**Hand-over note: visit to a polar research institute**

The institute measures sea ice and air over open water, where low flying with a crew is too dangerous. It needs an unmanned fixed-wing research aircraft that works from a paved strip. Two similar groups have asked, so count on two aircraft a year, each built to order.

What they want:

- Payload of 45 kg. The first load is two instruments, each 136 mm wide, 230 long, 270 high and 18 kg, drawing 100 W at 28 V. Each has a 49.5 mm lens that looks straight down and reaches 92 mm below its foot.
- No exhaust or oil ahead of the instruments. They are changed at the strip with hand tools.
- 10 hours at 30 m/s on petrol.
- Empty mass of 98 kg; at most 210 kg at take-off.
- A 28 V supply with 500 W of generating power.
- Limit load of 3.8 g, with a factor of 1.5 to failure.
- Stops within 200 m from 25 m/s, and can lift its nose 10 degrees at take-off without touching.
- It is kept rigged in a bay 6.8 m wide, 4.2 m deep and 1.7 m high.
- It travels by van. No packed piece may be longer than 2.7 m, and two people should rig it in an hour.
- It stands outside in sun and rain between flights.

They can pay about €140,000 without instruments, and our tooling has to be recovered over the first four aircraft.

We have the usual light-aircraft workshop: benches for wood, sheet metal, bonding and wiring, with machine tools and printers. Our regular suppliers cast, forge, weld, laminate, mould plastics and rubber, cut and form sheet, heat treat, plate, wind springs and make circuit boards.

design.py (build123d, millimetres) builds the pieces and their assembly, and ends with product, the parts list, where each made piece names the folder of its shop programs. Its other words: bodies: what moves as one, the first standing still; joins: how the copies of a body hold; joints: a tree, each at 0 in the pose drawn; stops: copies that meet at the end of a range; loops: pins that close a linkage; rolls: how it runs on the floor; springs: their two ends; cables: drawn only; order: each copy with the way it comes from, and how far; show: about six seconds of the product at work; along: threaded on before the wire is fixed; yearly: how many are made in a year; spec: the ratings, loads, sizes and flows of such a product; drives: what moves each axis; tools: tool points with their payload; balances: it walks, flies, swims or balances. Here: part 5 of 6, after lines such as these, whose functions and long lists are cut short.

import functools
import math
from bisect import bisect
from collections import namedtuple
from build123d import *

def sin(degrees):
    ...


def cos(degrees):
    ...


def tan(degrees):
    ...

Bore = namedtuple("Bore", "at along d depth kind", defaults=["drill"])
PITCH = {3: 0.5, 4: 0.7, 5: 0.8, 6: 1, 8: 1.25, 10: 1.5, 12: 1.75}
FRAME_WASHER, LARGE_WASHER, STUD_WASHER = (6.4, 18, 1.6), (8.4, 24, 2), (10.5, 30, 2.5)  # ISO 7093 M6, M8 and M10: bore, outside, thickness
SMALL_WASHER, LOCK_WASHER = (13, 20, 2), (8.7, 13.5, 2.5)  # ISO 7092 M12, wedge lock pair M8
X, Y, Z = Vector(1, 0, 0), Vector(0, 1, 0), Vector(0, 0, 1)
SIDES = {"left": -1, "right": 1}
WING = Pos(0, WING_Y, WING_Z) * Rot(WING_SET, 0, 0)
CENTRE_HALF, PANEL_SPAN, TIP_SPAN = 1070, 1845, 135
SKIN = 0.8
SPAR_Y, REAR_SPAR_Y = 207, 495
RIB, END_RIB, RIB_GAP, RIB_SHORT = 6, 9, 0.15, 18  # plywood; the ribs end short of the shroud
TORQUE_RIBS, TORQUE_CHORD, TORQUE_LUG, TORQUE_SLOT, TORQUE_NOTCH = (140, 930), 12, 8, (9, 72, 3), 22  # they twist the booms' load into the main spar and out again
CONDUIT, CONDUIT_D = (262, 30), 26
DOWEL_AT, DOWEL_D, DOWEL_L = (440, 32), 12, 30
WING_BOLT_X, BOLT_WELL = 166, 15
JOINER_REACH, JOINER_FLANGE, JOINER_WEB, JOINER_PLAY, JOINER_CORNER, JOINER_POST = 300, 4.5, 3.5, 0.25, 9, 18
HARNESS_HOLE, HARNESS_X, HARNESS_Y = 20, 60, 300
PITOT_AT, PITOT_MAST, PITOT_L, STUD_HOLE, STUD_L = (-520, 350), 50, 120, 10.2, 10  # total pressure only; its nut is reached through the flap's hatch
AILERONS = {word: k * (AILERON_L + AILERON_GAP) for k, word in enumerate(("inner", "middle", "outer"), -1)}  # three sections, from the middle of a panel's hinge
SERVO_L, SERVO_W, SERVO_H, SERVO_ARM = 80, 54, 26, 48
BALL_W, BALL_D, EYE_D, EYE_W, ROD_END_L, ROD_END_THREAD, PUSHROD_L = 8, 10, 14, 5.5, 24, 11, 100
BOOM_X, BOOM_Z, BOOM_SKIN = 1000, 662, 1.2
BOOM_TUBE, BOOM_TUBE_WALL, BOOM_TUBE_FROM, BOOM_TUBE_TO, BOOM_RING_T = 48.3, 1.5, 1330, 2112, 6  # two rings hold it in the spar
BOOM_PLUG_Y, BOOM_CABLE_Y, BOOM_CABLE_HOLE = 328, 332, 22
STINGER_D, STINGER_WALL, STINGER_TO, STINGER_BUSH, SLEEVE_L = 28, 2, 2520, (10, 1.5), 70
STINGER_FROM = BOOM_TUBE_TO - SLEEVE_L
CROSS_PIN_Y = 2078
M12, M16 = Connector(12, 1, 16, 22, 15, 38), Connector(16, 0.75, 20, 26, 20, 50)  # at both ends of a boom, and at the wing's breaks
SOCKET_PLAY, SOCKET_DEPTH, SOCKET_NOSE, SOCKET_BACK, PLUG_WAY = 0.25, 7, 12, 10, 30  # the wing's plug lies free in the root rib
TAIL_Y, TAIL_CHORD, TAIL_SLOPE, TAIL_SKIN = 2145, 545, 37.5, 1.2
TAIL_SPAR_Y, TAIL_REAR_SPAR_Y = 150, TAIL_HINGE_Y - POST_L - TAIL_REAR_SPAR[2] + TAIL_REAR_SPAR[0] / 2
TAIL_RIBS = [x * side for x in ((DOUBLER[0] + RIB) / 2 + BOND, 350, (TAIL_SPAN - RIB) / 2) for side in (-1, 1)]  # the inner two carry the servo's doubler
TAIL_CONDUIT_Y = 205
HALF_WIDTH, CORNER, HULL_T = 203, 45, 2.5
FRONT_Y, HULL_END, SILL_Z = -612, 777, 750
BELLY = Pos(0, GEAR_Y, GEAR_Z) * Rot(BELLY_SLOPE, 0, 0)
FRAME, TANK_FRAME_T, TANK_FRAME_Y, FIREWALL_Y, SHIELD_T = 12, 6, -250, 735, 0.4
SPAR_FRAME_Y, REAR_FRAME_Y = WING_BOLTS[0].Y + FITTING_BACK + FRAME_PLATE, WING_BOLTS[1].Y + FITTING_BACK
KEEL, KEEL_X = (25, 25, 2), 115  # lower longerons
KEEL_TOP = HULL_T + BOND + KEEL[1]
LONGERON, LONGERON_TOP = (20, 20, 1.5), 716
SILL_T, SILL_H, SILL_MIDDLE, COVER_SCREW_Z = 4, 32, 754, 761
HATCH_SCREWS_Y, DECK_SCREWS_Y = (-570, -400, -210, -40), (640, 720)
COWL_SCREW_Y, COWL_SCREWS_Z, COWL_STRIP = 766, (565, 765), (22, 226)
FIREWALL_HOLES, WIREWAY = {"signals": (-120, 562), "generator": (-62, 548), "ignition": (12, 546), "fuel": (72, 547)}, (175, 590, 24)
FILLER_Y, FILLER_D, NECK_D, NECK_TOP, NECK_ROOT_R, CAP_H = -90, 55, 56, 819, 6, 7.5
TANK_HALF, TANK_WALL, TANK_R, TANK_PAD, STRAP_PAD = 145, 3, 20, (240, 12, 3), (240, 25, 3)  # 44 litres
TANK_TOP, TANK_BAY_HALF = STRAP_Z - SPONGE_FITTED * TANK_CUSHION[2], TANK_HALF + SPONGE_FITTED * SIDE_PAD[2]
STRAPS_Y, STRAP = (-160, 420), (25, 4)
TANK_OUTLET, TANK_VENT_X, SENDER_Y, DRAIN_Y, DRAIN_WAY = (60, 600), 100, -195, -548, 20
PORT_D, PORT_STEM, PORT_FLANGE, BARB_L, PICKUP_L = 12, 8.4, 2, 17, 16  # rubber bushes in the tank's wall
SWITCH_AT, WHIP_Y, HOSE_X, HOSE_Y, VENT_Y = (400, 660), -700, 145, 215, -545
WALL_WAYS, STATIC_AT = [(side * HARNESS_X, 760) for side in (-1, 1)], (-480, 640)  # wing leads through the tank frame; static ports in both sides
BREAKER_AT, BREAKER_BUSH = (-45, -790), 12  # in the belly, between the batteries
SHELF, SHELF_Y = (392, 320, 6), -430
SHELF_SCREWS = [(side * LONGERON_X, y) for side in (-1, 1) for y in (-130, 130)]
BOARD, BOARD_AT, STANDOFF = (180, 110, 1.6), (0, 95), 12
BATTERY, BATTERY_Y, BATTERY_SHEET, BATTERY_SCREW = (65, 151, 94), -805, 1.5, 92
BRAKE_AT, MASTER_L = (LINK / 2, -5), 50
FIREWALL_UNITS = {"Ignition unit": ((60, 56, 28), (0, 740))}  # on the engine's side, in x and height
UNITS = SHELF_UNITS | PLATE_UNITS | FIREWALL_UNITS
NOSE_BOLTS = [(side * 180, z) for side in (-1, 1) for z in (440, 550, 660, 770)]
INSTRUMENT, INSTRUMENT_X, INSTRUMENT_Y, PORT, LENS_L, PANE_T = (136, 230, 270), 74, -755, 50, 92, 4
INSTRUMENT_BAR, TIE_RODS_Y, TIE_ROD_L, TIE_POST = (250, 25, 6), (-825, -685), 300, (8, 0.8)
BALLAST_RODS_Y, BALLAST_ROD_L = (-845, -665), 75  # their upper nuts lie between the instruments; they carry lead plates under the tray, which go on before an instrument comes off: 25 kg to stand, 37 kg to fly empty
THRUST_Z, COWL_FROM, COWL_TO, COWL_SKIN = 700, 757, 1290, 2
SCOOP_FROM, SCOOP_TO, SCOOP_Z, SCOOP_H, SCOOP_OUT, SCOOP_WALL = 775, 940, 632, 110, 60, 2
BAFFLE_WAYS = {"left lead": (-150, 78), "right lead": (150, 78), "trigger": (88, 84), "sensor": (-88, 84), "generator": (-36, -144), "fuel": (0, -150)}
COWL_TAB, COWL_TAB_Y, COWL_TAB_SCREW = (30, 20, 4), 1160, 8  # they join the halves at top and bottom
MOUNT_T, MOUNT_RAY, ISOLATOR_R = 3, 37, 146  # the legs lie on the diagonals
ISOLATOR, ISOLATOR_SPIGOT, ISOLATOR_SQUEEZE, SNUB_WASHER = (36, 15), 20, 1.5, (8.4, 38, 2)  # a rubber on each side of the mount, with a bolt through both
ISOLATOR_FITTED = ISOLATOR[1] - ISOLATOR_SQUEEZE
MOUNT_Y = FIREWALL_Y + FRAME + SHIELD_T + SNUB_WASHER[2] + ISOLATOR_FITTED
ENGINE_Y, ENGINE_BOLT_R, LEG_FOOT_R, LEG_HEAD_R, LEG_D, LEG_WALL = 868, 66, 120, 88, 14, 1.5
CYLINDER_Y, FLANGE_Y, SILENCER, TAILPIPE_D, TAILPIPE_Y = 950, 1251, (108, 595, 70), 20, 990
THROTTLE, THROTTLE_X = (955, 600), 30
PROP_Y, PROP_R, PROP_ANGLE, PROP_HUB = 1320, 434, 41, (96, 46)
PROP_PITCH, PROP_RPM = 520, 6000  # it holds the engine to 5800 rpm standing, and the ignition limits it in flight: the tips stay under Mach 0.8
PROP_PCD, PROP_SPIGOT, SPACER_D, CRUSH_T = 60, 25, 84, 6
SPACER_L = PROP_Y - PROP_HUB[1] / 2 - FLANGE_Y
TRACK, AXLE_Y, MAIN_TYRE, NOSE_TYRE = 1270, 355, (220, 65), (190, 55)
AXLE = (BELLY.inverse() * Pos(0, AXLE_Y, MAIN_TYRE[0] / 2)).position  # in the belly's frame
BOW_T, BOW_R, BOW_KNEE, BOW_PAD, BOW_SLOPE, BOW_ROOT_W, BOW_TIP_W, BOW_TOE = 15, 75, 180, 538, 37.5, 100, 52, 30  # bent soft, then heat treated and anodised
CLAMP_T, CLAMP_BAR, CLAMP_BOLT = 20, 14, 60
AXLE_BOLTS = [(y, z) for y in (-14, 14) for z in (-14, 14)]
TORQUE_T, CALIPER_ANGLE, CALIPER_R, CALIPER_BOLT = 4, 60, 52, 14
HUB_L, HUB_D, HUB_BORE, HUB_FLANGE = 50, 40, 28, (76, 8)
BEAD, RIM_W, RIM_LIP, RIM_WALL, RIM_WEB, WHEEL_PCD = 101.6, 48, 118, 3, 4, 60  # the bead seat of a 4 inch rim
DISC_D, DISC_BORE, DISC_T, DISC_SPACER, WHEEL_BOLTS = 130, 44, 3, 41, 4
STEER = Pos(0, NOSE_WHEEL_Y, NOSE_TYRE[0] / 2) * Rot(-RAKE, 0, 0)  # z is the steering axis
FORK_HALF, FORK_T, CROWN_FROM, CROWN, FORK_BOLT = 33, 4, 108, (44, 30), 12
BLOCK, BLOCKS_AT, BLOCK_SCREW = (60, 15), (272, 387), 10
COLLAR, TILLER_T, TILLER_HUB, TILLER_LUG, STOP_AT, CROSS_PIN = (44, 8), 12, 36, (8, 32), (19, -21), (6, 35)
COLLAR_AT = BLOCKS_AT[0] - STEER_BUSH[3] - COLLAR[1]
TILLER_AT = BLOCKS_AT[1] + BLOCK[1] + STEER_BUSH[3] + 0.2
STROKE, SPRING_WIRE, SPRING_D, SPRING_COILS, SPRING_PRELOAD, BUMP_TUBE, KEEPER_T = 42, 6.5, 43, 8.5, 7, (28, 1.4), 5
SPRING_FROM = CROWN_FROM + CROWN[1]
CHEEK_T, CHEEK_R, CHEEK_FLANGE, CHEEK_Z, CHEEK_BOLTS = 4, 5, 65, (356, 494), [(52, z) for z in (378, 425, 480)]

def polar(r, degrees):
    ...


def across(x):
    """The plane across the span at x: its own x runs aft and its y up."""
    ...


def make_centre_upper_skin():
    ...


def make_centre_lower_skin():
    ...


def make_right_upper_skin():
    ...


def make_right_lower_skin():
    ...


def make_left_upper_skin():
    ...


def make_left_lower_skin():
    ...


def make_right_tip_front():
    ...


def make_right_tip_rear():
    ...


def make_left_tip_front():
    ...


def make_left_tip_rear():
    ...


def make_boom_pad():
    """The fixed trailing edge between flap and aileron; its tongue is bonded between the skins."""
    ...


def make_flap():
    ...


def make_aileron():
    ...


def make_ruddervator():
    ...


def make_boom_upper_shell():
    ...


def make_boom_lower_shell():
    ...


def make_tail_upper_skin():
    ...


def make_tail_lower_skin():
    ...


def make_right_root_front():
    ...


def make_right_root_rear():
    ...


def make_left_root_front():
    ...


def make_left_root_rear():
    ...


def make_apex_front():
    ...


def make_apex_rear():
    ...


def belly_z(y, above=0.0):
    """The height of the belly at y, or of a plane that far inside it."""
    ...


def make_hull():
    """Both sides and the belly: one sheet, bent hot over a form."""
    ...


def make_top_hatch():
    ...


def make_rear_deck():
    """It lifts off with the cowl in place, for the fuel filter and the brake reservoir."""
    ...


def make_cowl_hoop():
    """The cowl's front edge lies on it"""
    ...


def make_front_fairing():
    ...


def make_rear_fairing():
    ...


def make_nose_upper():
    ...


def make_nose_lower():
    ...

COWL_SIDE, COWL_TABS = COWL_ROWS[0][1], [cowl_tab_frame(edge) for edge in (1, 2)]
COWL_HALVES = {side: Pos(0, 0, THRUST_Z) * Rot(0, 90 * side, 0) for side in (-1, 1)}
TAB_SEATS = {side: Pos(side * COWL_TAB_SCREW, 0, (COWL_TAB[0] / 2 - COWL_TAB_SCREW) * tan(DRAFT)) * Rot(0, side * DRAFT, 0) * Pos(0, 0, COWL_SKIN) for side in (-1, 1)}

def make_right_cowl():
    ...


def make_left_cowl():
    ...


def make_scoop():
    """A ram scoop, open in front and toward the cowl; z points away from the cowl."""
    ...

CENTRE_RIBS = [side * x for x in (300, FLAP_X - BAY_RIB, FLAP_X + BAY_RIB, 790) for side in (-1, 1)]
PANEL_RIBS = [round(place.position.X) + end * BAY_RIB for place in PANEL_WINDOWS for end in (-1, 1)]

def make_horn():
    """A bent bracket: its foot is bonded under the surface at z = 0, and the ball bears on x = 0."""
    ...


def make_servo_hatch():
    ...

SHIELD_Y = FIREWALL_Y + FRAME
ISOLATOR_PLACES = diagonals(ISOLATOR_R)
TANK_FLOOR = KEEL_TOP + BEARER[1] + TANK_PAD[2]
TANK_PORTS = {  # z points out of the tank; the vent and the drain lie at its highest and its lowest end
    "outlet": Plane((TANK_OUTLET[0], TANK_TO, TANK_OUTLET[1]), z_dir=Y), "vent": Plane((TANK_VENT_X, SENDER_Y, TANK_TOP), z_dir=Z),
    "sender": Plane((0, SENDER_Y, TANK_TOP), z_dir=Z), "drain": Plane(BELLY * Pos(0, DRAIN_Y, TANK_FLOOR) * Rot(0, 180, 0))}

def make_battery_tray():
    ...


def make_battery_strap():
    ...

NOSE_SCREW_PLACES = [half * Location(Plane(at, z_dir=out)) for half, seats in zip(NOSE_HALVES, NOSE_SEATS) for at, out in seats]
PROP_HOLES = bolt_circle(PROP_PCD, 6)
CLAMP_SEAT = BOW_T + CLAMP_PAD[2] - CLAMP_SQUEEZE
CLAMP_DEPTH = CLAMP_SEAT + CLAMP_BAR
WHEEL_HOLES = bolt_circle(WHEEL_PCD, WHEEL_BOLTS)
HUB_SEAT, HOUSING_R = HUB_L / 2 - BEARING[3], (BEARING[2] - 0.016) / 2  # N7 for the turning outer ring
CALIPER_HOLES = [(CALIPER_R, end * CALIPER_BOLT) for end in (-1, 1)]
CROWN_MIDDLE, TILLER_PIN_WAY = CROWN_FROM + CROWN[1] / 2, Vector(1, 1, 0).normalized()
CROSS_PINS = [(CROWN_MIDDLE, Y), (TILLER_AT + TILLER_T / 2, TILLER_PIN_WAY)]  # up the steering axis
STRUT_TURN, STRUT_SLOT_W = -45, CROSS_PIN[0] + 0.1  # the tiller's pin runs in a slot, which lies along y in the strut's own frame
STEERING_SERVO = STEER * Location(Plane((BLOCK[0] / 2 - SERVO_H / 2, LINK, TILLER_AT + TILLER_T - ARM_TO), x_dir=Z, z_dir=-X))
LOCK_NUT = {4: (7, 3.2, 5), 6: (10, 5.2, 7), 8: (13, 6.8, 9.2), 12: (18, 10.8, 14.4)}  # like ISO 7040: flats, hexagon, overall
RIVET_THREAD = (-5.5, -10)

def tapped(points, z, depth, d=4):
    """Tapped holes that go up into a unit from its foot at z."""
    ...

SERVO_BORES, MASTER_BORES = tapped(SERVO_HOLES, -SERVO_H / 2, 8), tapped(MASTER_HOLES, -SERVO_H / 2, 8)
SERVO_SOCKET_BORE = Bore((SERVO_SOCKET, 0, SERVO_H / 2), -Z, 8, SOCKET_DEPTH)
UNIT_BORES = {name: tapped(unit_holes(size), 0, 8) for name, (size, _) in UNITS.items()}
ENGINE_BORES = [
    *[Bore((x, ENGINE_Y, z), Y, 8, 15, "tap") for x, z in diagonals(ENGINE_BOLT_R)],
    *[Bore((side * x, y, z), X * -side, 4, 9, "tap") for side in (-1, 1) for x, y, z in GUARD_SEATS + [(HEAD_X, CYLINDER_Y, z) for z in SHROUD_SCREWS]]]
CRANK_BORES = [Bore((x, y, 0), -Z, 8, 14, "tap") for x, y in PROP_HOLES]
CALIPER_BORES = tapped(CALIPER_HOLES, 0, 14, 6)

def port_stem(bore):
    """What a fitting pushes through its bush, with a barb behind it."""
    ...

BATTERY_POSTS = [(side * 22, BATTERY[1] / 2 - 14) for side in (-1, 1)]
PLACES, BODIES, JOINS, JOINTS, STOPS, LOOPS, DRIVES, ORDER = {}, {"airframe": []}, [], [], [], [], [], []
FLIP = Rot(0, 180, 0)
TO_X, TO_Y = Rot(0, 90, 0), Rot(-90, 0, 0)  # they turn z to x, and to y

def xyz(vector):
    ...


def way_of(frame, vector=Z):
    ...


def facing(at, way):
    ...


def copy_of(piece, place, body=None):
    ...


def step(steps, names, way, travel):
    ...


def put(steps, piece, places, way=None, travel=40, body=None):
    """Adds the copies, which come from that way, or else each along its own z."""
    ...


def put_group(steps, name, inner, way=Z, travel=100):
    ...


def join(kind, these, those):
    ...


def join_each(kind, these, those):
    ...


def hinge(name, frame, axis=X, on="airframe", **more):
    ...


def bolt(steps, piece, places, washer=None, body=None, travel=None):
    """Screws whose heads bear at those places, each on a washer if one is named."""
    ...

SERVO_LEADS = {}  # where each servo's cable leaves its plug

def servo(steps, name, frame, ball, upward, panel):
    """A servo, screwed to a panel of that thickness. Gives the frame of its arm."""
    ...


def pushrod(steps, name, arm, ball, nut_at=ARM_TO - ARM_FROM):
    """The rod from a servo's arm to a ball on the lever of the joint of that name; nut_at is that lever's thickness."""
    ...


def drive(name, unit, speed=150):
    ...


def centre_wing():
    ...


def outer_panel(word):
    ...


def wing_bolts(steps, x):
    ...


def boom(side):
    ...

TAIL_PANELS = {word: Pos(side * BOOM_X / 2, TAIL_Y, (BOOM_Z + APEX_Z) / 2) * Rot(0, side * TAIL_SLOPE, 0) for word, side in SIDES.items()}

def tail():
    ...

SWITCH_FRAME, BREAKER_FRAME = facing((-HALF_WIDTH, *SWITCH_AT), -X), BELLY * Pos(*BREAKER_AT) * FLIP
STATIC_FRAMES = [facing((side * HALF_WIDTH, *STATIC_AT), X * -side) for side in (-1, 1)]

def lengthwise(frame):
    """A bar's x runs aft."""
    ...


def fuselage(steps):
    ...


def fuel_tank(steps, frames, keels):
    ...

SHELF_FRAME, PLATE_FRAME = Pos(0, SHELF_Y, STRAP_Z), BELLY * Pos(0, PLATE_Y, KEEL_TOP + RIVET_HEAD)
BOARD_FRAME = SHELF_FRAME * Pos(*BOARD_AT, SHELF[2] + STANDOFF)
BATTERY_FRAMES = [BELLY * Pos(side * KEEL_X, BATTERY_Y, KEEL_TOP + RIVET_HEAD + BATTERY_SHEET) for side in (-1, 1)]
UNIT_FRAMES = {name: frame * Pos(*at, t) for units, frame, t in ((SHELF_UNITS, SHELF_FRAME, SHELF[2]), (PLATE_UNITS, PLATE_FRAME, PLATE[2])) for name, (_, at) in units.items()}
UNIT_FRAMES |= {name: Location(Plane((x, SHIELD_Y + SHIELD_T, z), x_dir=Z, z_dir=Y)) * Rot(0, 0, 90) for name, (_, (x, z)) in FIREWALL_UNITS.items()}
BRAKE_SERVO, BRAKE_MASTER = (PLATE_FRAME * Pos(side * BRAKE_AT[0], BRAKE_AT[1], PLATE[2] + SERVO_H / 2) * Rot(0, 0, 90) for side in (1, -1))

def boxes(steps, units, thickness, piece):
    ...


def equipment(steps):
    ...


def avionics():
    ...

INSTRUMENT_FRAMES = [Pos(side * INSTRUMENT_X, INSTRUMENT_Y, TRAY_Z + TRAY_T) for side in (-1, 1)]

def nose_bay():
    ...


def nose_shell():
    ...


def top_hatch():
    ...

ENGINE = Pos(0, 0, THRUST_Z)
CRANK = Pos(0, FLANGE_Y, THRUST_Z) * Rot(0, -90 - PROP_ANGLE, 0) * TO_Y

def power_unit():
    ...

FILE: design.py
def cowl_half(steps, word):
    """Each half comes off sideways, with the propeller in place; the left one keeps the tabs."""
    side, inner = SIDES[word], []
    shell = put(inner, f"{word.capitalize()} cowl", [COWL_HALVES[side]])
    join("glue", put(inner, "Scoop", [Pos(side * COWL_SIDE, SCOOP_FROM, SCOOP_Z) * Rot(0, 90 * side, 0)]), shell)
    seats = [tab * TAB_SEATS[side] for tab in COWL_TABS]
    if side < 0:
        put(inner, "Cowl tab", [tab * Pos(0, 0, -COWL_TAB[2]) for tab in COWL_TABS], X)
        bolt(inner, "Button screw M4x8", seats)
    put_group(steps, f"{word} cowl half", inner, X * side, 240)
    if side > 0:
        bolt(steps, "Button screw M4x8", seats)
    bolt(steps, "Button screw M4x10", [facing((side * COWL_SIDE, COWL_SCREW_Y, z), X * side) for z in COWL_SCREWS_Z])


def propeller(steps):
    hub = SPACER_L + PROP_HUB[1]
    for piece, z in (("Propeller spacer", 0), ("Propeller", hub - PROP_HUB[1] / 2), ("Crush plate", hub)):
        put(steps, piece, [CRANK * Pos(0, 0, z)], travel=60, body="propeller")
    bolt(steps, "Screw M8x110", [CRANK * Pos(x, y, hub + CRUSH_T) for x, y in PROP_HOLES], "Lock washer", "propeller")


# ---- Landing gear

def wheel(name, frame, tyre, carrier, braked):
    steps, inboard = [], way_of(frame, -Z)
    hub = put(steps, "Wheel hub", [frame], body=name)
    for way, z in ((inboard, -HUB_L / 2), (-inboard, HUB_SEAT)):
        rings = [copy_of("Bearing outer ring", frame * Pos(0, 0, z), name), copy_of("Bearing inner ring", frame * Pos(0, 0, z), carrier)]
        step(steps, rings, way, 20)
        join("press", rings[:1], hub)
        if z < 0:
            put(steps, "Bearing spacer", [frame * Pos(0, 0, -HUB_SEAT)], travel=50, body=carrier)
    put(steps, "Rim half", [frame], inboard, 60, name)
    tread = put(steps, tyre, [frame], inboard, 70, name)
    put(steps, "Rim half", [frame * Rot(180, 0, 0)], inboard, 60, name)
    seat = -RIM_WEB
    if braked:
        put(steps, "Disc post", [frame * Pos(x, y, seat - DISC_SPACER) for x, y in WHEEL_HOLES], inboard, 40, name)
        seat -= DISC_SPACER + DISC_T
        put(steps, "Brake disc", [frame * Pos(0, 0, seat)], inboard, 20, name)
    bolt(steps, "Screw M5x60" if braked else "Screw M5x16", [frame * Pos(x, y, seat) * FLIP for x, y in WHEEL_HOLES], body=name)
    JOINTS.append({"name": name, "type": "hinge", "on": carrier or "airframe", "moves": name, "at": xyz(frame.position), "axis": [1, 0, 0]})
    WHEELS.append([name, tread[0]])
    return steps


WHEELS, CALIPERS = [], {}


def main_gear():
    steps, to_caliper = [], Vector(0, sin(CALIPER_ANGLE), cos(CALIPER_ANGLE))
    put(steps, "Gear bow", [BELLY])
    for word, side in SIDES.items():
        out = X * side

        def seat(x, x_dir=Y, z_dir=out):
            return BELLY * Location(Plane((side * x, AXLE.Y, AXLE.Z), x_dir=x_dir, z_dir=z_dir))

        put(steps, "Torque plate", [seat(BOW_PAD + TORQUE_T / 2, to_caliper, X)], out)
        put(steps, "Stub axle", [seat(BOW_PAD + TORQUE_T)])
        bolt(steps, "Screw M6x30", [seat(BOW_PAD - BOW_T) * Pos(y, z) * FLIP for y, z in AXLE_BOLTS])
        put_group(steps, f"{word} wheel", wheel(f"{word} wheel", seat(TRACK / 2), "Main tyre", None, True), out, 130)
        put(steps, "Axle washer", [seat((TRACK + HUB_L) / 2)])
        put(steps, "Lock nut M12", [seat((TRACK + HUB_L) / 2 + SMALL_WASHER[2])])
        CALIPERS[word] = seat(BOW_PAD + TORQUE_T, to_caliper)
        put(steps, "Brake caliper", [CALIPERS[word]], way_of(BELLY, to_caliper), 50)
        bolt(steps, "Screw M6x16", [CALIPERS[word] * Pos(x, y, -TORQUE_T) * FLIP for x, y in CALIPER_HOLES])
    return steps


def bow_clamps(steps):
    for word, side in SIDES.items():
        inner = []
        clamp = put(inner, "Bow clamp", [BELLY * across(side * KEEL_X).location])
        join("glue", put(inner, "Clamp pad", [lengthwise(BELLY * Pos(side * KEEL_X, 0, -CLAMP_SEAT))]), clamp)
        put_group(steps, f"{word} bow clamp", inner, way_of(BELLY, -Z), 40)
    places = [BELLY * Pos(side * KEEL_X, end * CLAMP_BOLT) for side in (-1, 1) for end in (-1, 1)]
    bolt(steps, "Screw M8x80", [place * Pos(0, 0, -CLAMP_DEPTH) * FLIP for place in places])
    put(steps, "Large washer", [place * Pos(0, 0, KEEL_TOP) for place in places])
    put(steps, "Lock nut M8", [place * Pos(0, 0, KEEL_TOP + LARGE_WASHER[2]) for place in places])


def cross_pin(steps, number, into, body):
    s, way = CROSS_PINS[number]
    names = put(steps, "Cross pin", [STEER * facing(Z * s - way * CROSS_PIN[1] / 2, way)], travel=50, body=body)
    join("press", names, into)
    return names


def nose_leg():
    steps, axle, leg = [], STEER * TO_X, "nose leg"
    crown = put(steps, "Fork crown", [STEER * Pos(0, 0, CROWN_FROM)], body=leg)
    strut = put(steps, "Nose strut", [STEER * Pos(0, 0, CROWN_FROM) * Rot(0, 0, STRUT_TURN)], body=leg)
    cross_pin(steps, 0, crown, leg)
    join("glue", put(steps, "Bump tube", [STEER * Pos(0, 0, SPRING_FROM)], travel=300, body=leg), strut)
    put(steps, "Nose spring", [STEER * Pos(0, 0, SPRING_FROM)], travel=300, body="steering")
    put(steps, "Strut collar", [STEER * Pos(0, 0, COLLAR_AT)], travel=170, body="steering")
    put(steps, "Fork plate", [STEER * across(-FORK_HALF - FORK_T).location], -X, body=leg)
    put(steps, "Nose axle", [axle], X, body=leg)
    put(steps, "Fork spacer", [axle * Pos(0, 0, -FORK_HALF)], X, 75, leg)
    put_group(steps, "nose wheel", wheel("nose wheel", axle, "Nose tyre", leg, False), X, 75)
    put(steps, "Fork spacer", [axle * Pos(0, 0, HUB_L / 2)], X, 20, leg)
    put(steps, "Fork plate", [STEER * across(FORK_HALF).location], X, body=leg)
    for side in (-1, 1):
        x = side * (FORK_HALF + FORK_T)
        bolt(steps, "Screw M6x16", [STEER * facing((x, end * FORK_BOLT, CROWN_MIDDLE), X * side) for end in (-1, 1)], body=leg)
        bolt(steps, "Screw M8x20", [STEER * facing((x, 0, 0), X * side)], body=leg)
    return steps


def nose_gear(steps):
    inner, ball = [], (STEER * Pos(-SERVO_ARM, 0, TILLER_AT + TILLER_T + BALL_W / 2)).position
    put(inner, "Right cheek", [Pos()])
    arm, unit = servo(inner, "steering", STEERING_SERVO, ball, 1, CHEEK_T)
    blocks = put(inner, "Steering block", [STEER * Pos(0, 0, s) for s in BLOCKS_AT], -X)
    join_each("press", put(inner, "Steering bush", [STEER * Pos(0, 0, BLOCKS_AT[0]) * FLIP, STEER * Pos(0, 0, BLOCKS_AT[1] + BLOCK[1])]), blocks)
    pins = put(inner, "Stop pin", [STEER * Pos(side * STOP_AT[0], STOP_AT[1], BLOCKS_AT[1]) for side in (-1, 1)])
    join("press", pins, blocks[1:])
    put(inner, "Left cheek", [Pos()], -X)
    bolt(inner, "Screw M5x12", [STEER * facing((side * (BLOCK[0] / 2 + CHEEK_T), end * BLOCK_SCREW, s + BLOCK[1] / 2), X * side) for side in (-1, 1) for end in (-1, 1) for s in BLOCKS_AT])
    tiller = put(inner, "Tiller", [STEER * Pos(0, 0, TILLER_AT)], body="steering")
    hinge("steering", STEER * Pos(0, 0, BLOCKS_AT[0]), Z, range=[-25, 25])
    JOINTS.append({"name": "nose leg", "type": "slide", "on": "steering", "moves": "nose leg", "at": xyz((STEER * Pos(0, 0, BLOCKS_AT[0])).position), "axis": xyz(way_of(STEER)), "range": [0, STROKE]})
    join("press", put(inner, "Tiller keeper", [STEER * Pos(0, 0, TILLER_AT + TILLER_T + 0.3)]), pins)
    pushrod(inner, "steering", arm, ball, None)
    put_group(steps, "nose bracket", inner, Z, 500)
    points = [(side * x, z) for side in (-1, 1) for x, z in CHEEK_BOLTS]
    bolt(steps, "Screw M6x30", [facing((x, FRONT_Y, z), -Y) for x, z in points], "Frame washer")
    put(steps, "Lock nut M6", [facing((x, FRONT_Y + FRAME + CHEEK_T, z), Y) for x, z in points], travel=16)
    put_group(steps, "nose leg", nose_leg(), way_of(STEER, -Z), 200)
    pin = cross_pin(steps, 1, tiller, "steering")
    STOPS.extend({"joint": "nose leg", "at": end, "between": pair} for end, pair in ((0, ["Nose strut-1", *pin]), (STROKE, ["Bump tube-1", "Strut collar-1"])))
    drive("steering", unit, 60)


# ---- Final assembly

def side_screws(points):
    bolt(ORDER, "Button screw M4x8", [facing((side * HALF_WIDTH, y, z), X * side) for side in (-1, 1) for y, z in points])


def aircraft():
    frames, keels = fuselage(ORDER)
    nose_gear(ORDER)
    put_group(ORDER, "main gear", main_gear(), way_of(BELLY, -Z))
    bow_clamps(ORDER)
    put_group(ORDER, "nose bay", nose_bay(), -Y, 40)
    for piece, y in (("Frame washer", FRONT_Y + FRAME), ("Screw M6x25", FRONT_Y + FRAME + FRAME_WASHER[2])):
        for x, z in NOSE_BOLTS:
            ORDER.append({"put": [copy_of(piece, facing((x, y, z), Y))], "path": [[0, 35, 0], [-0.4 * x, 0, 0], [0, 0, 420]]})
    fuel_tank(ORDER, frames, keels)
    equipment(ORDER)
    boxes(ORDER, FIREWALL_UNITS, FRAME + SHIELD_T, "Screw M4x20")
    put_group(ORDER, "power unit", power_unit(), Y, 60)
    bolt(ORDER, "Screw M8x60", [ENGINE * facing((x, FIREWALL_Y, z), -Y) for x, z in ISOLATOR_PLACES], "Large washer")
    put(ORDER, "Lock nut M8", [ENGINE * facing((x, MOUNT_Y + MOUNT_T + ISOLATOR_FITTED + SNUB_WASHER[2], z), Y) for x, z in ISOLATOR_PLACES], travel=15)
    propeller(ORDER)
    for word in SIDES:
        cowl_half(ORDER, word)
    put(ORDER, "Rear deck", [Pos()], travel=90)
    side_screws([(y, COVER_SCREW_Z) for y in DECK_SCREWS_Y])
    put_group(ORDER, "nose shell", nose_shell(), -Y, 300)
    bolt(ORDER, "Button screw M4x12", NOSE_SCREW_PLACES)
    put_group(ORDER, "avionics", avionics(), Z, 120)
    bolt(ORDER, "Button screw M4x16", [SHELF_FRAME * Pos(x, y, SHELF[2]) for x, y in SHELF_SCREWS])
    put_group(ORDER, "centre wing", centre_wing(), way_of(WING), 160)
    for word, side in SIDES.items():
        wing_bolts(ORDER, side * WING_BOLT_X)
        put(ORDER, "Wing plug", [WING * facing((side * CENTRE_HALF, *CONDUIT), X * -side)], X * side, 15)  # on the panel's lead, before the panel is pushed home
        put_group(ORDER, f"{word} outer panel", outer_panel(word), X * side, JOINER_REACH + 20)
        put(ORDER, "Boom plug", [WING * Pos(side * BOOM_X, BOOM_PLUG_Y, SKIN - SOCKET_NOSE)], way_of(WING, -Z), 15)  # likewise, before the boom is raised
        put_group(ORDER, f"{word} boom", boom(side), way_of(WING, -Z), 60)
        wing_bolts(ORDER, side * BOOM_X)
    put_group(ORDER, "tail", tail(), Y, SLEEVE_L + M12.length + 30)
    bolt(ORDER, "Screw M6x45", [Pos(side * BOOM_X, CROSS_PIN_Y, BOOM_Z + BOOM_TUBE / 2) for side in (-1, 1)], travel=65)
    put_group(ORDER, "top hatch", top_hatch(), Z, 90)
    side_screws([(y, COVER_SCREW_Z) for y in HATCH_SCREWS_Y])


aircraft()


# ======================================================================== Cables and hoses
# Rails
#   Generator, 28 V, 18 A: crankshaft generator > rectifier and regulator > board J1 > bus. In flight the bus draws 13 A
#   Backup, 24 V, 7 Ah: two batteries in series through the 20 A master breaker > board J2 > diode > bus, which trickle-charges them.
#     They add what the servos' peaks ask beyond the generator, 11 A at most
#   Servos, 1.5 A peak: each of the thirteen has its own 2 A fuse. J10 leads to the left wing and tail, J11 to throttle, steering and brake,
#     J12 to the right wing and tail; all latch, and no two are alike. Each servo holds its driver and its angle sensor
#   Autopilot, 2 A fuse, J4. Its harness on J3 carries thirteen servo signals, both relay coils and the bus voltage
#   Radio, 2 A fuse, J5; coaxial lead to the whip aerial, data lead to the autopilot
#   Ignition, 3 A fuse > relay K1 > safety switch on J6 > J7 > ignition unit and fuel valve. Either one stops the spark and shuts the fuel
#     The crankshaft's pickup triggers the ignition unit, which feeds two plug leads and passes the speed on to the autopilot
#   Payload, 10 A fuse > 12 A relay K2 > J8 > both instruments
#   Sensors, 5 V from the autopilot: satellite antenna, fuel sender and head temperature; one hose to the pitot probe, one to each static port

WING_SERVOS = ["flap", "ruddervator", *[f"{section} aileron" for section in AILERONS]]
SERVO_PLUGS = {"left": [f"left {name}" for name in WING_SERVOS], "fuselage": ["throttle", "steering", "brake"], "right": [f"right {name}" for name in WING_SERVOS]}
SOCKET_PITCH = 3
SOCKETS = {  # pin 1 on the board
    "left": (-48, 28), "fuselage": (-13, 28), "right": (16, 28),
    "generator": (-70, -46), "battery": (-45, -46), "signals": (-24, 12), "autopilot": (-33, 0), "radio": (-15, 0), "switch": (41.8, -10), "ignition": (50, 0), "payload": (79, 1)}
SOCKETS |= {name: (SOCKETS[plug][0] + SOCKET_PITCH * k, SOCKETS[plug][1]) for plug, names in SERVO_PLUGS.items() for k, name in enumerate(names)}
SHELF_SLOT_Y = SHELF_Y + 5
SERVICE_LOOP, BOOM_COIL = 100, (28, 250, 3)  # slack to reach the plugs: a bight between two ribs; the radius, pitch and turns of a loose coil in each boom
CABLES = []


def at(frame, point=(0, 0, 0), way=None):
    """A point of a cable's way, given in that frame."""
    return (frame * Pos(point)).position, way and way_of(frame, way)


def cable(d, *points, finish="black rubber"):
    """Points are places, or places with the way that the cable runs there."""
    places, ways = zip(*[p if isinstance(p[0], Vector) else (Vector(p), None) for p in points])
    runs = [(b - a).normalized() for a, b in zip(places, places[1:])]
    through = [["airframe", xyz(p), xyz((way or a + b).normalized())] for p, way, a, b in zip(places, ways, [runs[0], *runs], [*runs, runs[-1]])]
    CABLES.append({"d": d, "finish": finish, "through": through})


def plug(name, shift=0):
    x, y = SOCKETS[name]
    return at(BOARD_FRAME, (x + shift, y, BOARD[2] + 8), Z)


def below_shelf(name, x, rise=60, shift=0):
    """From a socket on the board, over to the slot in the shelf and down through it."""
    start = plug(name, shift)
    return [start, ((start[0] + Vector(x, SHELF_SLOT_Y, start[0].Z)) / 2 + Z * rise, None), (Vector(x, SHELF_SLOT_Y, LONGERON_TOP + SHELF[2]), -Z)]


def along_wall(side, lane, frames=3):
    """Aft through the frames' wireways; the cables lie round the hole."""
    u, v = polar(6.5, 72 * lane)
    return [(Vector(side * WIREWAY[0] + u, y, WIREWAY[1] + v), Y) for y in (TANK_FRAME_Y, SPAR_FRAME_Y, REAR_FRAME_Y + FRAME)[:frames]]


def through_firewall(name, shift=0):
    x, z = FIREWALL_HOLES[name]
    return [(Vector(x + shift, y, z), Y) for y in (FIREWALL_Y - 3, SHIELD_Y + 4)]


def through_baffle(name):
    x, z = BAFFLE_WAYS[name]
    return [(Vector(x, y, THRUST_Z + z), Y) for y in (ENGINE_Y - 6, ENGINE_Y + 4)]


def on_unit(name, face, shift=(0, 0, 0)):
    """Where a lead leaves that face of a bought box."""
    size = UNITS[name][0]
    return at(UNIT_FRAMES[name], Vector(face.X * size[0], face.Y * size[1], (face.Z + 1) * size[2]) / 2 + Vector(shift), face)


def into(point):
    return point[0], -point[1]


def into_wing(side, lane):
    """Through the tank frame, over the tank, and up through the grommet."""
    x, (u, v) = side * HARNESS_X + side * 7 * (lane - 2), polar(4.2, 90 * lane)
    wall = Vector(side * (HARNESS_X + 1.5 * u), TANK_FRAME_Y, WALL_WAYS[0][1] + 1.5 * v)
    return [(wall, Y), (Vector(x, STRAPS_Y[0], LONGERON_TOP + 12), Y), (Vector(x, 90, TANK_TOP + 4), Y), (Vector(x, SPAR_Y + 50, TANK_TOP + 4), Y), at(WING, (side * (HARNESS_X + u), HARNESS_Y + v, 0), Z)]


def along_wing(side, lane, xs):
    u, v = polar(6, 90 * lane)
    return [at(WING, (side * x, CONDUIT[0] + u, CONDUIT[1] + v), X * side) for x in sorted(xs)]


def service_loop(side, lane, x0, x1):
    """A bight that lies aft between those two stations of the wing."""
    (place, way), = along_wing(side, lane, [(x0 + x1) / 2])
    return place + way_of(WING, Y) * SERVICE_LOOP, way


def boom_coil(x, y):
    """It starts at the bottom of the boom's spar, and draws out with either plug."""
    r, pitch, turns = BOOM_COIL
    return [(Vector(x + r * sin(a), y + pitch * a / 360, BOOM_Z - r * cos(a)), Vector(r * cos(a), pitch / (2 * math.pi), r * sin(a))) for a in range(0, 360 * turns + 1, 90)]


def to_servo(name):
    return [at(SERVO_LEADS[name], (0, -22, 0), Y), at(SERVO_LEADS[name], way=Y)]

def wing_leads(word):
    side, groove = SIDES[word], sorted([*TORQUE_RIBS, *CENTRE_RIBS[1::2]])
    start = {kind: [plug(f"{word} {kind}"), *into_wing(side, lane), at(WING, (side * (HARNESS_X + 6), CONDUIT[0] + 18, CONDUIT[1]))] for lane, kind in enumerate(("flap", "ruddervator", "middle aileron"))}
    cable(4, *start["flap"], *along_wing(side, 0, groove[:2]), service_loop(side, 0, *groove[1:3]), *along_wing(side, 0, groove[2:3]), *to_servo(f"{word} flap"))
    cable(6, *start["middle aileron"], *along_wing(side, 2, groove), at(WING, (side * (CENTRE_HALF - END_RIB - SOCKET_BACK), *CONDUIT), X * side))
    for lane, section in enumerate(AILERONS):
        cable(4, at(WING, (side * (CENTRE_HALF + M16.length), *CONDUIT), X * side), service_loop(side, lane, CENTRE_HALF + M16.length, CENTRE_HALF + PANEL_RIBS[0]),
              *along_wing(side, lane, [CENTRE_HALF + x for x in PANEL_RIBS[:2 * lane + 1]]), *to_servo(f"{word} {section} aileron"))
    cable(4, *start["ruddervator"], *along_wing(side, 1, groove), at(WING, (side * BOOM_X, CONDUIT[0] + 36, CONDUIT[1] + 6), Y), at(WING, (side * BOOM_X, BOOM_PLUG_Y, SKIN + SOCKET_BACK), -Z))
    x, frame, up = side * BOOM_X, TAIL_PANELS[word], way_of(TAIL_PANELS[word], X * -side)
    cable(4, at(WING, (x, BOOM_PLUG_Y, SKIN - SOCKET_NOSE - M12.length), -Z), (Vector(x, BOOM_CABLE_Y + 50, BOOM_Z - 25), Y), *boom_coil(x, BOOM_CABLE_Y + 120), (Vector(x, BOOM_TUBE_FROM - 40, BOOM_Z), Y),
          (Vector(x, STINGER_FROM + RIB - SOCKET_NOSE - M12.length, BOOM_Z), Y))
    ribs = [at(frame, (side * abs(rib), TAIL_CONDUIT_Y, 0), X * -side) for rib in TAIL_RIBS[::-2]]
    beside_pin, beside_screw, exit_at = X * 7.5, way_of(frame) * 7.5, Vector(x, TAIL_Y + TAIL_CONDUIT_Y, BOOM_Z)
    cable(4, (Vector(x, STINGER_FROM + RIB + SOCKET_BACK, BOOM_Z), Y), (Vector(x, CROSS_PIN_Y, BOOM_Z) + beside_pin, Y), (Vector(x, TAIL_Y + TAIL_SPAR_Y, BOOM_Z) + beside_screw, Y), (exit_at - Y * 18 - up * 4, Y), (exit_at + up * 14, up),
          ribs[0], ((ribs[0][0] + ribs[1][0]) / 2 + Y * SERVICE_LOOP, up), *ribs[1:], at(frame, (side * 30, TAIL_CONDUIT_Y + 10, 6)), at(SERVO_LEADS[f"{word} ruddervator"], way=Y))


def engine_leads():
    cable(6, *below_shelf("generator", -130, 40), *along_wall(-1, 0), (-130, 600, 590), into(on_unit("Regulator", Z)))
    cable(6, on_unit("Regulator", Y), *through_firewall("generator"), (-45, 810, 545), *through_baffle("generator"), (-42, 960, 560), (-48, 1040, 612), (Vector(-37, 1070, THRUST_Z - 37), Vector(1, 0, 1)))
    cable(4, *below_shelf("ignition", 100, 58), *along_wall(1, 1), (130, 610, 615), (14, 670, 590), *through_firewall("ignition", 3), (50, 786, 565), (50, 786, 640), into(on_unit("Ignition unit", Y, (15, 0, 0))))
    cable(4, *below_shelf("ignition", 115, 50, SOCKET_PITCH), *along_wall(1, 2), (140, 610, 600), into(on_unit("Fuel valve", Z, (18, 0, 0))))
    for word, side in SIDES.items():
        cable(5, on_unit("Ignition unit", Z, (20 * side, -12, 0)), (side * 90, 820, 790), *through_baffle(f"{word} lead"), (side * 176, 910, 750), (Vector(side * 177, CYLINDER_Y, THRUST_Z + 9), -Z), finish="red rubber")
    cable(3, on_unit("Ignition unit", Z, (6, 12, 0)), (50, 820, 775), *through_baffle("trigger"), (60, 960, 790), (Vector(32, 1015, THRUST_Z + 45), Vector(-0.6, 0, -0.8)))  # the pickup on the crankcase
    cable(4, *below_shelf("throttle", -115, 49), *along_wall(-1, 2), *through_firewall("signals", 3), (-100, 790, 590), (-45, 785, 622), at(SERVO_LEADS["throttle"], way=Y))
    sensors = [on_unit("Autopilot", Y, (-55, 0, 0)), (-140, SHELF_SLOT_Y - 15, 748), (Vector(-145, SHELF_SLOT_Y + 5, LONGERON_TOP), -Z), *along_wall(-1, 3)]
    cable(3, *sensors, *through_firewall("signals", -3), (-165, 800, 640), (-140, 835, 740), *through_baffle("sensor"), (-130, 960, 775), (-150, 1025, 740), (Vector(-148, CYLINDER_Y + 33, THRUST_Z), -Y))  # head temperature
    cable(3, on_unit("Autopilot", Y, (-45, 0, 0)), (-130, SHELF_SLOT_Y - 15, 748), (Vector(-135, SHELF_SLOT_Y + 5, LONGERON_TOP), -Z), *along_wall(-1, 1), (-130, 610, 615), (6, 670, 590), *through_firewall("ignition", -3),
          (57, 786, 565), (57, 790, 650), into(on_unit("Ignition unit", Y, (-15, 0, 0))))  # speed
    cable(4, *below_shelf("switch", -160, 66), *along_wall(-1, 4, 2), (-158, SWITCH_AT[0] - 40, 640), at(SWITCH_FRAME, (0, 0, -18), Z))
    outlet, vent = (at(TANK_PORTS[name].location, (0, 0, PORT_FLANGE + BARB_L))[0] for name in ("outlet", "vent"))
    cable(8, (outlet, Y), (56, 625, 612), into(on_unit("Fuel valve", Z, (-10, 0, 0))), finish="yellow rubber")
    cable(8, on_unit("Fuel valve", Y, (12, 0, 0)), *through_firewall("fuel"), (45, 805, 528), *through_baffle("fuel"), (0, 925, 548), (Vector(0, THROTTLE[0], THROTTLE[1] - 20), Z), finish="yellow rubber")
    cable(8, at(TANK_PORTS["outlet"].location, (0, 0, PORT_FLANGE + port_stem(4)[0][1] - PICKUP_L), -Z), (40, 380, 545), (20, 60, belly_z(60, TANK_FLOOR + 12)), finish="yellow rubber")  # the pickup falls with the fuel
    cable(8, (vent, Z), (130, SENDER_Y, NECK_TOP - 18), (Vector(TANK_HALF + 12, SENDER_Y, LONGERON_TOP), -Z), (Vector(TANK_HALF + 10, SENDER_Y, 460), -Z), at(BELLY, (HOSE_X, VENT_Y, 10), -Z), at(BELLY, (HOSE_X, VENT_Y, -10), -Z), finish="yellow rubber")  # the vent loops above the fuel
    cable(1.5, (Vector(0, FILLER_Y, NECK_TOP - 14), -Z), (0, FILLER_Y - 20, 640), (Vector(0, SENDER_Y + PORT_STEM / 2, 660), -Y), finish="stainless steel")  # the cap's lanyard earths it on the sender's tube


def gear_leads():
    cable(4, *below_shelf("steering", 17), at(STEERING_SERVO, (40, -70, 19)), at(STEERING_SERVO, (-25, -60, 19)), at(SERVO_LEADS["steering"], way=Y))
    cable(4, *below_shelf("brake", 130), *along_wall(1, 0), (165, 570, 575), at(SERVO_LEADS["brake"], way=Y))
    for word, side in SIDES.items():
        over = [at(BELLY, (side * 100 - 30, 205, 115))] if side > 0 else []
        leg = [at(BELLY, (side * x, 20, -BOW_T - 7 - (x - BOW_KNEE) * tan(BOW_SLOPE))) for x in (260, 440)]
        cable(5, at(BRAKE_MASTER, (-MASTER_L - 12, 4 * -side, 9), Z), at(BELLY, (-BRAKE_AT[0] + 30 * side, 205, 90)), *over, at(BELLY, (side * HOSE_X, HOSE_Y, 45), -Z), at(BELLY, (side * HOSE_X, HOSE_Y, 0), -Z),
              at(BELLY, (side * 165, 140, -32)), *leg, at(CALIPERS[word], (CALIPER_R + 45, 0, -25)), at(CALIPERS[word], (CALIPER_R + 48, 0, 20)), at(CALIPERS[word], (DISC_D / 2 + 12, 0, 34), -X))


def avionics_leads():
    for name, unit, d, x in (("signals", "Autopilot", 7, 50), ("autopilot", "Autopilot", 4, 25), ("radio", "Radio", 4, -20)):
        start, end = plug(name), into(on_unit(unit, Y, (x, 0, 4)))
        cable(d, start, ((start[0] + end[0]) / 2 + Z * 35, None), end)
    cable(4, on_unit("Autopilot", X), into(on_unit("Radio", -X)))
    cable(3, on_unit("Satellite antenna", -Y), (110, SHELF_SLOT_Y, 790), (0, SHELF_Y - 60, 800), into(on_unit("Autopilot", Z, (40, 0, 0))))
    cable(4, on_unit("Radio", Y, (0, 0, 0)), (Vector(110, SHELF_SLOT_Y, LONGERON_TOP), -Z), (40, -350, 520), at(BELLY, (0, WHIP_Y, HULL_T + STUD_L), -Z))
    cable(3, (Vector(0, SENDER_Y, TANK_TOP + PORT_FLANGE + 9), Z), (Vector(WALL_WAYS[1][0], TANK_FRAME_Y, WALL_WAYS[1][1] - 7), -Y), (0, SHELF_SLOT_Y, 808), into(on_unit("Autopilot", Z, (-10, 0, 0))))
    cable(3, on_unit("Autopilot", Z, (-30, 0, 0)), (-100, SHELF_SLOT_Y - 20, 795), (-90, -310, 780), *into_wing(-1, 3), at(WING, (-HARNESS_X - 6, CONDUIT[0] + 18, CONDUIT[1] - 6)), *along_wing(-1, 3, [TORQUE_RIBS[0], *CENTRE_RIBS[1:4:2]]),
          at(WING, (PITOT_AT[0], CONDUIT[0] + 45, 30), Y), at(WING, (*PITOT_AT, SKIN + STUD_L), -Z), finish="clear")
    for side, frame in zip((-1, 1), STATIC_FRAMES):
        cable(3, on_unit("Autopilot", Z, (-48 + 5 * side, 0, 0)), (side * 75, SHELF_SLOT_Y - 25, 790), (Vector(side * 88, SHELF_SLOT_Y, LONGERON_TOP), -Z), at(frame, (0, 0, HULL_T + STUD_L), -Z), finish="clear")
    for k, frame in enumerate(INSTRUMENT_FRAMES):
        cable(5, *below_shelf("payload", 60 + 12 * k, 50, 2 * k - 1), (40 + 30 * k, -500, 650), at(frame, (0, INSTRUMENT[1] / 2, 180), -Y))
    posts = [[at(frame, (x, y, BATTERY[2] + 6), Z) for x, y in BATTERY_POSTS] for frame in BATTERY_FRAMES]
    cable(4, *below_shelf("battery", -70, 35), into(posts[0][0]), finish="red rubber")
    cable(4, *below_shelf("battery", -55, 35, 5), (60, -400, 600), into(posts[1][1]))
    cable(4, posts[0][1], (-65, -400, 545), at(BREAKER_FRAME, (0, 12, -48), Z))
    cable(4, at(BREAKER_FRAME, (0, -12, -48), -Z), (-20, -420, 575), (60, -385, 560), into(posts[1][0]))


for hand in SIDES:
    wing_leads(hand)
engine_leads()
gear_leads()
avionics_leads()


# ======================================================================== The pieces

def made(material, finish, names):
    return {name: {"folder": name.lower().replace(" ", "_"), "material": material, "finish": finish} for name in names.split(", ")}


def threads(bores, pitch=None):
    return [{"male": False, "d": b.d, "pitch": pitch or PITCH[b.d], "from": xyz(b.at), "to": xyz(Vector(b.at) + Vector(b.along) * b.depth)} for b in bores]


def stud(d, z0, z1, pitch=None):
    return [{"male": True, "d": d, "pitch": pitch or PITCH[d], "from": [0, 0, z0], "to": [0, 0, z1]}]


def socket_thread(kind, nose):
    return threads([Bore((0, 0, -nose), Z, kind.thread, SOCKET_DEPTH + 1)], kind.pitch)


def bought(name, material, finish, grams, tapped_holes=(), **more):
    return {"bought": name, "material": material, "finish": finish, "grams": grams, **({"threads": threads(tapped_holes)} if tapped_holes else {}), **more}


WHITE, ORANGE, ALLOY, SHEET = "white paint", "#e2350f paint", "aluminium 6061-T6", "aluminium 5052-H32"
VAPOUR_SAFE = "ignition-protected to ISO 8846"  # all electrics between the tank frame and the firewall
SERVO = f"sealed brushless servo 28 V 1.5 A, 5 N m rated, 10 N m peak, steel gears 300:1, magnetic sensor, 48 mm arm, {VAPOUR_SAFE}"
TWIN = "opposed two-stroke twin petrol aero motor 290 cc 19 kW at 7000 rpm, with carburettor, silencers and 500 W generator"
ROD_END, MASTER = "female rod end M4, right-hand, bore 4", "hydraulic brake master cylinder 12 mm with lever and reservoir"
FILLER = "flush fuel filler cap 55, lever-expanded NBR seal for a 50 neck"

PIECES = {
    **made("ABS", WHITE, "Centre upper skin, Centre lower skin, Right upper skin, Right lower skin, Left upper skin, Left lower skin, Tail upper skin, Tail lower skin"),
    **made("ABS", WHITE, "Boom upper shell, Boom lower shell, Nose upper, Nose lower, Hull, Top hatch, Rear deck, Cowl hoop, Front fairing, Rear fairing"),
    **made("PC", WHITE, "Right cowl, Left cowl"),
    **made("ASA", WHITE, "Boom pad, Right root front, Right root rear, Left root front, Left root rear, Scoop"),
    **made("ASA", ORANGE, "Right tip front, Right tip rear, Left tip front, Left tip rear, Apex front, Apex rear"),
    **made(SHEET, WHITE, "Flap, Servo hatch, Horn"),
    **made(SHEET, ORANGE, "Aileron, Ruddervator"),
    **made(SHEET, "aluminium", "Battery tray, Battery strap, Instrument tray, Right cheek, Left cheek, Baffle, Right shroud, Left shroud"),
    **made("plywood", "plywood", "Centre rib, Centre nose rib, Centre end rib, Root rib, Tip rib, Tail rib, Wing surface rib, Tail surface rib, Front frame, Tank frame, Spar frame, Rear frame, Firewall, Avionics shelf, Tank bearer, Stinger cap"),
    **made("plywood", "plywood", ", ".join(f"Boom former {n}" for n in range(1, 5))),
    **made("plywood", "plywood", ", ".join(f"Panel {kind} {n}" for kind in ("rib", "nose rib") for n in range(1, 7))),
    **made("foam", "grey plastic", "Centre core, Right core, Left core, Centre lower core, Centre nose core, Panel lower core, Panel nose core"),  # rigid PVC foam
    **made("spruce", "spruce", "Flap strip, Aileron strip, Ruddervator strip"),
    **made(ALLOY, "aluminium", "Centre rear spar, Panel rear spar, Tail spar, Tail rear spar, Spar bush, Rear spar bush, Keel bush, Longeron, Front sill, Rear sill, Cowl strip, Cowl tab, Mount bush, Wing post spacer, Tail post spacer"),
    **made(ALLOY, "aluminium", "Boom spar, Boom ring, Boom tube, Boom sleeve, Right stinger, Left stinger, Front saddle, Rear saddle, Front tang, Rear tang, Front apex joiner, Rear apex joiner, Hatch doubler, Wing fitting, Tank strap, Equipment plate, Nose ring, Instrument bar"),
    **made(ALLOY, "aluminium", "Propeller spacer, Crush plate, Bow clamp, Torque plate, Wheel hub, Rim half, Bearing spacer, Fork spacer, Disc post, Fork plate, Fork crown, Steering block, Strut collar, Tiller, Tiller keeper, Bump tube"),
    **made("aluminium 7075-T6", "anodised aluminium", "Centre spar, Panel spar, Torque rib, Wing joiner, Keel, Frame plate, Gear bow, Stub axle, Nose axle"),
    **made("spring steel", "blackened steel", "Nose spring"),
    **made("alloy steel 42CrMo4", "nickel", "Nose strut"),
    **made(ALLOY, "grey anodised aluminium", "Hinge post"),
    **made("stainless steel 304", "stainless steel", "Flap rod, Aileron rod, Ruddervator rod, Fire shield, Brake disc, Tie post, Stinger bush, Right heat shield, Left heat shield"),
    **made("mild steel S235", "black paint", "Mount base, Mount ring, Mount leg, Servo shelf"),
    **made("HDPE", "white plastic", "Fuel tank"),
    **made("rubber NBR", "black rubber", "Tank pad, Strap pad, Wall seal"),
    **made("foam", "black rubber", "End pad, Side pad, Tank cushion"),  # closed-cell NBR sponge
    **made("rubber CR", "black rubber", "Baffle seal, Clamp pad"),
    **made("acrylic", "clear", "Port pane"),
    **made("FR4", "green", "Power board"),
    **{name: {"bought": f"{'ISO7380' if 'Button' in name else 'ISO4762'} {name.split()[-1]}"} for name in PLACES if "screw M" in name or "Screw M" in name},
    **{f"Lock nut M{d}": {"bought": f"ISO10511 M{d}"} for d in LOCK_NUT},
    "Jam nut": {"bought": "ISO4035 M4"},
    "Thin nut M10": {"bought": "ISO4035 M10"},
    "Pushrod": {"bought": f"ROD M4x{PUSHROD_L}"},
    "Wing dowel": {"bought": f"ISO2338 {DOWEL_D}x{DOWEL_L}"},
    "Tip dowel": {"bought": "ISO2338 6x24"},
    "Nose dowel": bought("slotted spring pin ISO 8752 8 x 20, heavy duty", "spring steel", "oiled spring steel", 4.6),
    "Cross pin": bought("slotted spring pin ISO 8752 6 x 35, heavy duty", "spring steel", "oiled spring steel", 4.6),
    "Stop pin": bought("slotted spring pin ISO 8752 6 x 35, heavy duty", "spring steel", "oiled spring steel", 4.6),
    "Rivet nut": bought("blind rivet nut M4, reduced head, sheet 0.5-3, steel", "zinc steel", "zinc steel", 1.1, [Bore((0, 0, RIVET_THREAD[0]), -Z, 4, RIVET_THREAD[0] - RIVET_THREAD[1])]),
    "Bearing inner ring": {"bought": "BEARING 6002"},
    "Bearing outer ring": {"bought": "BEARING 6002"},
    "Tie rod": {"bought": f"ROD M6x{TIE_ROD_L}"},
    "Ballast rod": {"bought": f"ROD M6x{BALLAST_ROD_L}"},
    "Switch nut": {"bought": "ISO4035 M6x0.75"},
    "Safety switch": bought(f"sealed toggle switch 28 V 5 A, M6 x 0.75 bush, {VAPOUR_SAFE}", "PA6", "nickel", 5, threads=stud(6, -HULL_T, 5, 0.75)),
    "Breaker nut": {"bought": "ISO4035 M12x1"},
    "Master breaker": bought("sealed toggle circuit breaker 28 V 20 A, M12 x 1 bush", "PA6", "nickel", 55, threads=stud(BREAKER_BUSH, -HULL_T, 9, 1)),
    "Frame washer": bought("large or penny washer ISO7093 M6, 18 x 1.6, zinc steel", "zinc steel", "zinc steel", 2.8),
    "Snub washer": bought("penny washer M8, 38 x 2, zinc steel", "zinc steel", "zinc steel", 17),
    "Lock washer": bought("wedge lock washer pair M8, 8.7 x 13.5 x 2.5", "zinc steel", "zinc steel", 1.5),
    "Large washer": bought("large or penny washer ISO7093 M8, 24 x 2, zinc steel", "zinc steel", "zinc steel", 6.2),
    "Stud washer": bought("large or penny washer ISO7093 M10, 30 x 2.5, zinc steel", "zinc steel", "zinc steel", 12.2),
    "Axle washer": bought("small washer ISO7092 M12, 20 x 2, zinc steel", "zinc steel", "zinc steel", 2.8),
    "Standoff": bought("brass hexagon spacer M3 x 12, tapped through", "brass", "brass", 2, tapped([(0, 0)], 0, STANDOFF, 3)),
    "Steering bush": bought("flanged plain bush 25 x 28 x 16.5, flange 35, plastic", "acetal", "grey plastic", 3.7),
    "Wing grommet": bought("rubber sleeve grommet for a 20 mm hole, 20 x 15, 0.8 mm panel", "rubber", "black rubber", 1.4),
    "Hose grommet": bought("rubber sleeve grommet for a 13.5 mm hole, 13.5 x 8.5, 2.5 mm panel", "rubber", "black rubber", 1),
    "Drain grommet": bought("NBR rubber sleeve grommet for a 20 mm hole, 20 x 15, 2.5 mm panel", "rubber NBR", "black rubber", 1.6),
    "Baffle grommet": bought("FKM rubber sleeve grommet for a 13.5 mm hole, 13.5 x 8.5, 1 mm panel", "rubber FKM", "black rubber", 1),
    "Filler boot": bought("NBR rubber lip boot for a 56 mm filler neck", "rubber NBR", "black rubber", 17),
    "Firewall grommet": bought("FKM rubber sleeve grommet for a 20 mm hole, 20 x 15, 12.5 mm panel", "rubber FKM", "black rubber", 4.5),
    "Isolator": bought("silicone engine mount bush 36 x 15, bore 14, spigot 20, 55 shore a", "silicone", "black rubber", 17),
    "Rod end": bought(ROD_END, "steel", "zinc steel", 7, [Bore((0, ROD_END_L, 0), -Y, 4, ROD_END_THREAD)]),
    "Rod end ball": bought(ROD_END, "steel", "chrome", 3),
    "Servo case": bought(SERVO, "aluminium", "black anodised aluminium", 260, threads=threads(SERVO_BORES) + threads([SERVO_SOCKET_BORE], 1)),
    "Servo plug": bought(f"keyed angled M8 plug, 3 pins, 60 V 4 A, {VAPOUR_SAFE}", "brass", "black plastic", 8, threads=stud(8, 1 - SOCKET_DEPTH, 0, 1)),
    "Servo output": bought(SERVO, "steel", "zinc steel", 25),
    "Master cylinder": bought(MASTER, "aluminium", "black anodised aluminium", 190, MASTER_BORES),
    "Master cylinder lever": bought(MASTER, "steel", "zinc steel", 25),
    "Brake caliper": bought("hydraulic disc brake caliper for a 130 x 3 disc, 25 N m", "aluminium", "gold anodised aluminium", 170, CALIPER_BORES),
    "Main tyre": bought("ribbed foam-filled aircraft tyre 220 x 65 for a 4 inch rim", "rubber", "black rubber", 800),
    "Nose tyre": bought("ribbed foam-filled aircraft tyre 190 x 55 for a 4 inch rim", "rubber", "black rubber", 550),
    "Engine": bought(TWIN, "aluminium", "aluminium", 11900, ENGINE_BORES),
    "Crankshaft": bought(TWIN, "steel", "steel", 800, CRANK_BORES),
    "Throttle lever": bought(TWIN, "steel", "zinc steel", 25),
    "Propeller": bought(f"two-blade carbon pusher propeller {2 * PROP_R} x {PROP_PITCH} for {PROP_RPM} rpm, six bolts on {PROP_PCD}", "carbon fibre", WHITE, 650),
    "Wing socket": bought("keyed M16 bulkhead socket, 12 pins, 60 V 3 A", "brass", "nickel", 20, threads=socket_thread(M16, END_RIB)),
    "Wing plug": bought("keyed M16 cable plug, 12 pins, 60 V 3 A", "brass", "nickel", 32, threads=stud(M16.thread, 0, SOCKET_DEPTH, M16.pitch)),
    "Boom connector": bought("keyed M12 bulkhead socket, 5 pins, 60 V 4 A", "brass", "nickel", 16, threads=socket_thread(M12, SOCKET_NOSE)),
    "Boom plug": bought("keyed M12 cable plug, 5 pins, 60 V 4 A", "brass", "black plastic", 15, threads=stud(M12.thread, 0, SOCKET_DEPTH, M12.pitch)),
    "Pitot probe": bought("pitot probe on a mast, M10 stud", "aluminium", "aluminium", 35, threads=stud(10, 0, SKIN + STUD_L)),
    "Static port": bought("static pressure port, M10 stud", "aluminium", "aluminium", 6, threads=stud(10, 0, HULL_T + STUD_L)),
    "Whip aerial": bought("whip aerial 900 MHz, M10 stud", "steel", "black plastic", 40, threads=stud(10, 0, HULL_T + STUD_L)),
    "Filler cap": bought(FILLER, "aluminium", "black anodised aluminium", 80),
    "Filler seal": bought(FILLER, "rubber NBR", "black rubber", 10),
    "Tank barb": bought("push-in tank barb for 6 mm hose", "brass", "brass", 14),
    "Outlet barb": bought("push-in double-ended tank barb for 6 mm hose", "brass", "brass", 16),
    "Tank bush": bought("tank grommet bush for a 12 mm hole and an 8 mm stem", "rubber NBR", "black rubber", 1.3),
    "Drain valve": bought("push-in fuel drain valve, long body, push to open", "aluminium", "aluminium", 30),
    "Fuel sender": bought(f"push-in capacitive fuel level sender 255 long, 5 V 10 mA, {VAPOUR_SAFE}", "aluminium", "aluminium", 80),
    "Battery": bought("sealed lead battery 12 V 7 Ah", "ABS", "black plastic", 2100),
    "Autopilot": bought("autopilot 28 V 5 W with gyros, accelerometers, satellite receiver and air data sensors", "aluminium", "blue anodised aluminium", 230, UNIT_BORES["Autopilot"]),
    "Radio": bought("data radio 900 MHz, 28 V 10 W", "aluminium", "black anodised aluminium", 200, UNIT_BORES["Radio"]),
    "Satellite antenna": bought("active satellite navigation antenna, 5 V 20 mA", "ABS", "black plastic", 60, UNIT_BORES["Satellite antenna"]),
    "Regulator": bought(f"generator rectifier and regulator 28 V 18 A, {VAPOUR_SAFE}", "aluminium", "black anodised aluminium", 280, UNIT_BORES["Regulator"]),
    "Ignition unit": bought(f"twin capacitor ignition unit 28 V 1 A, with trigger input, speed output and a {PROP_RPM} rpm limiter", "aluminium", "aluminium", 190, UNIT_BORES["Ignition unit"]),
    "Fuel valve": bought(f"fuel filter with solenoid shut-off valve, normally closed, 28 V 0.3 A, for 6 mm hose, {VAPOUR_SAFE}", "aluminium", "red anodised aluminium", 190, UNIT_BORES["Fuel valve"]),
    "Instrument": bought("science instrument 28 V 100 W, payload", "aluminium", "grey paint", 18000, prop=True)}


def ailerons(*angles):
    return {f"{word} {section} aileron": angle for word, angle in zip(SIDES, angles) for section in AILERONS}


def copies(name, piece):
    return [place * piece for place in PLACES[name]]


if __name__ == "__main__":
    assembly = Compound(children=[
        *copies("Centre upper skin", make_centre_upper_skin()),  # Centre upper skin
        *copies("Centre lower skin", make_centre_lower_skin()),  # Centre lower skin
        *copies("Right upper skin", make_right_upper_skin()),  # Right upper skin
        *copies("Right lower skin", make_right_lower_skin()),  # Right lower skin
        *copies("Left upper skin", make_left_upper_skin()),  # Left upper skin
        *copies("Left lower skin", make_left_lower_skin()),  # Left lower skin
        *copies("Tail upper skin", make_tail_upper_skin()),  # Tail upper skin
        *copies("Tail lower skin", make_tail_lower_skin()),  # Tail lower skin
        *copies("Boom upper shell", make_boom_upper_shell()),  # Boom upper shell
        *copies("Boom lower shell", make_boom_lower_shell()),  # Boom lower shell
        *copies("Nose upper", make_nose_upper()),  # Nose upper
        *copies("Nose lower", make_nose_lower()),  # Nose lower
        *copies("Hull", make_hull()),  # Hull
        *copies("Top hatch", make_top_hatch()),  # Top hatch
        *copies("Rear deck", make_rear_deck()),  # Rear deck
        *copies("Cowl hoop", make_cowl_hoop()),  # Cowl hoop
        *copies("Front fairing", make_front_fairing()),  # Front fairing
        *copies("Rear fairing", make_rear_fairing()),  # Rear fairing
        *copies("Right cowl", make_right_cowl()),  # Right cowl
        *copies("Left cowl", make_left_cowl()),  # Left cowl
        *copies("Boom pad", make_boom_pad()),  # Boom pad
        *copies("Right root front", make_right_root_front()),  # Right root front
        *copies("Right root rear", make_right_root_rear()),  # Right root rear
        *copies("Left root front", make_left_root_front()),  # Left root front
        *copies("Left root rear", make_left_root_rear()),  # Left root rear
        *copies("Scoop", make_scoop()),  # Scoop
        *copies("Right tip front", make_right_tip_front()),  # Right tip front
        *copies("Right tip rear", make_right_tip_rear()),  # Right tip rear
        *copies("Left tip front", make_left_tip_front()),  # Left tip front
        *copies("Left tip rear", make_left_tip_rear()),  # Left tip rear
        *copies("Apex front", make_apex_front()),  # Apex front
        *copies("Apex rear", make_apex_rear()),  # Apex rear
        *copies("Flap", make_flap()),  # Flap
        *copies("Servo hatch", make_servo_hatch()),  # Servo hatch
        *copies("Horn", make_horn()),  # Horn
        *copies("Aileron", make_aileron()),  # Aileron
        *copies("Ruddervator", make_ruddervator()),  # Ruddervator
        *copies("Battery tray", make_battery_tray()),  # Battery tray
        *copies("Battery strap", make_battery_strap()),  # Battery strap
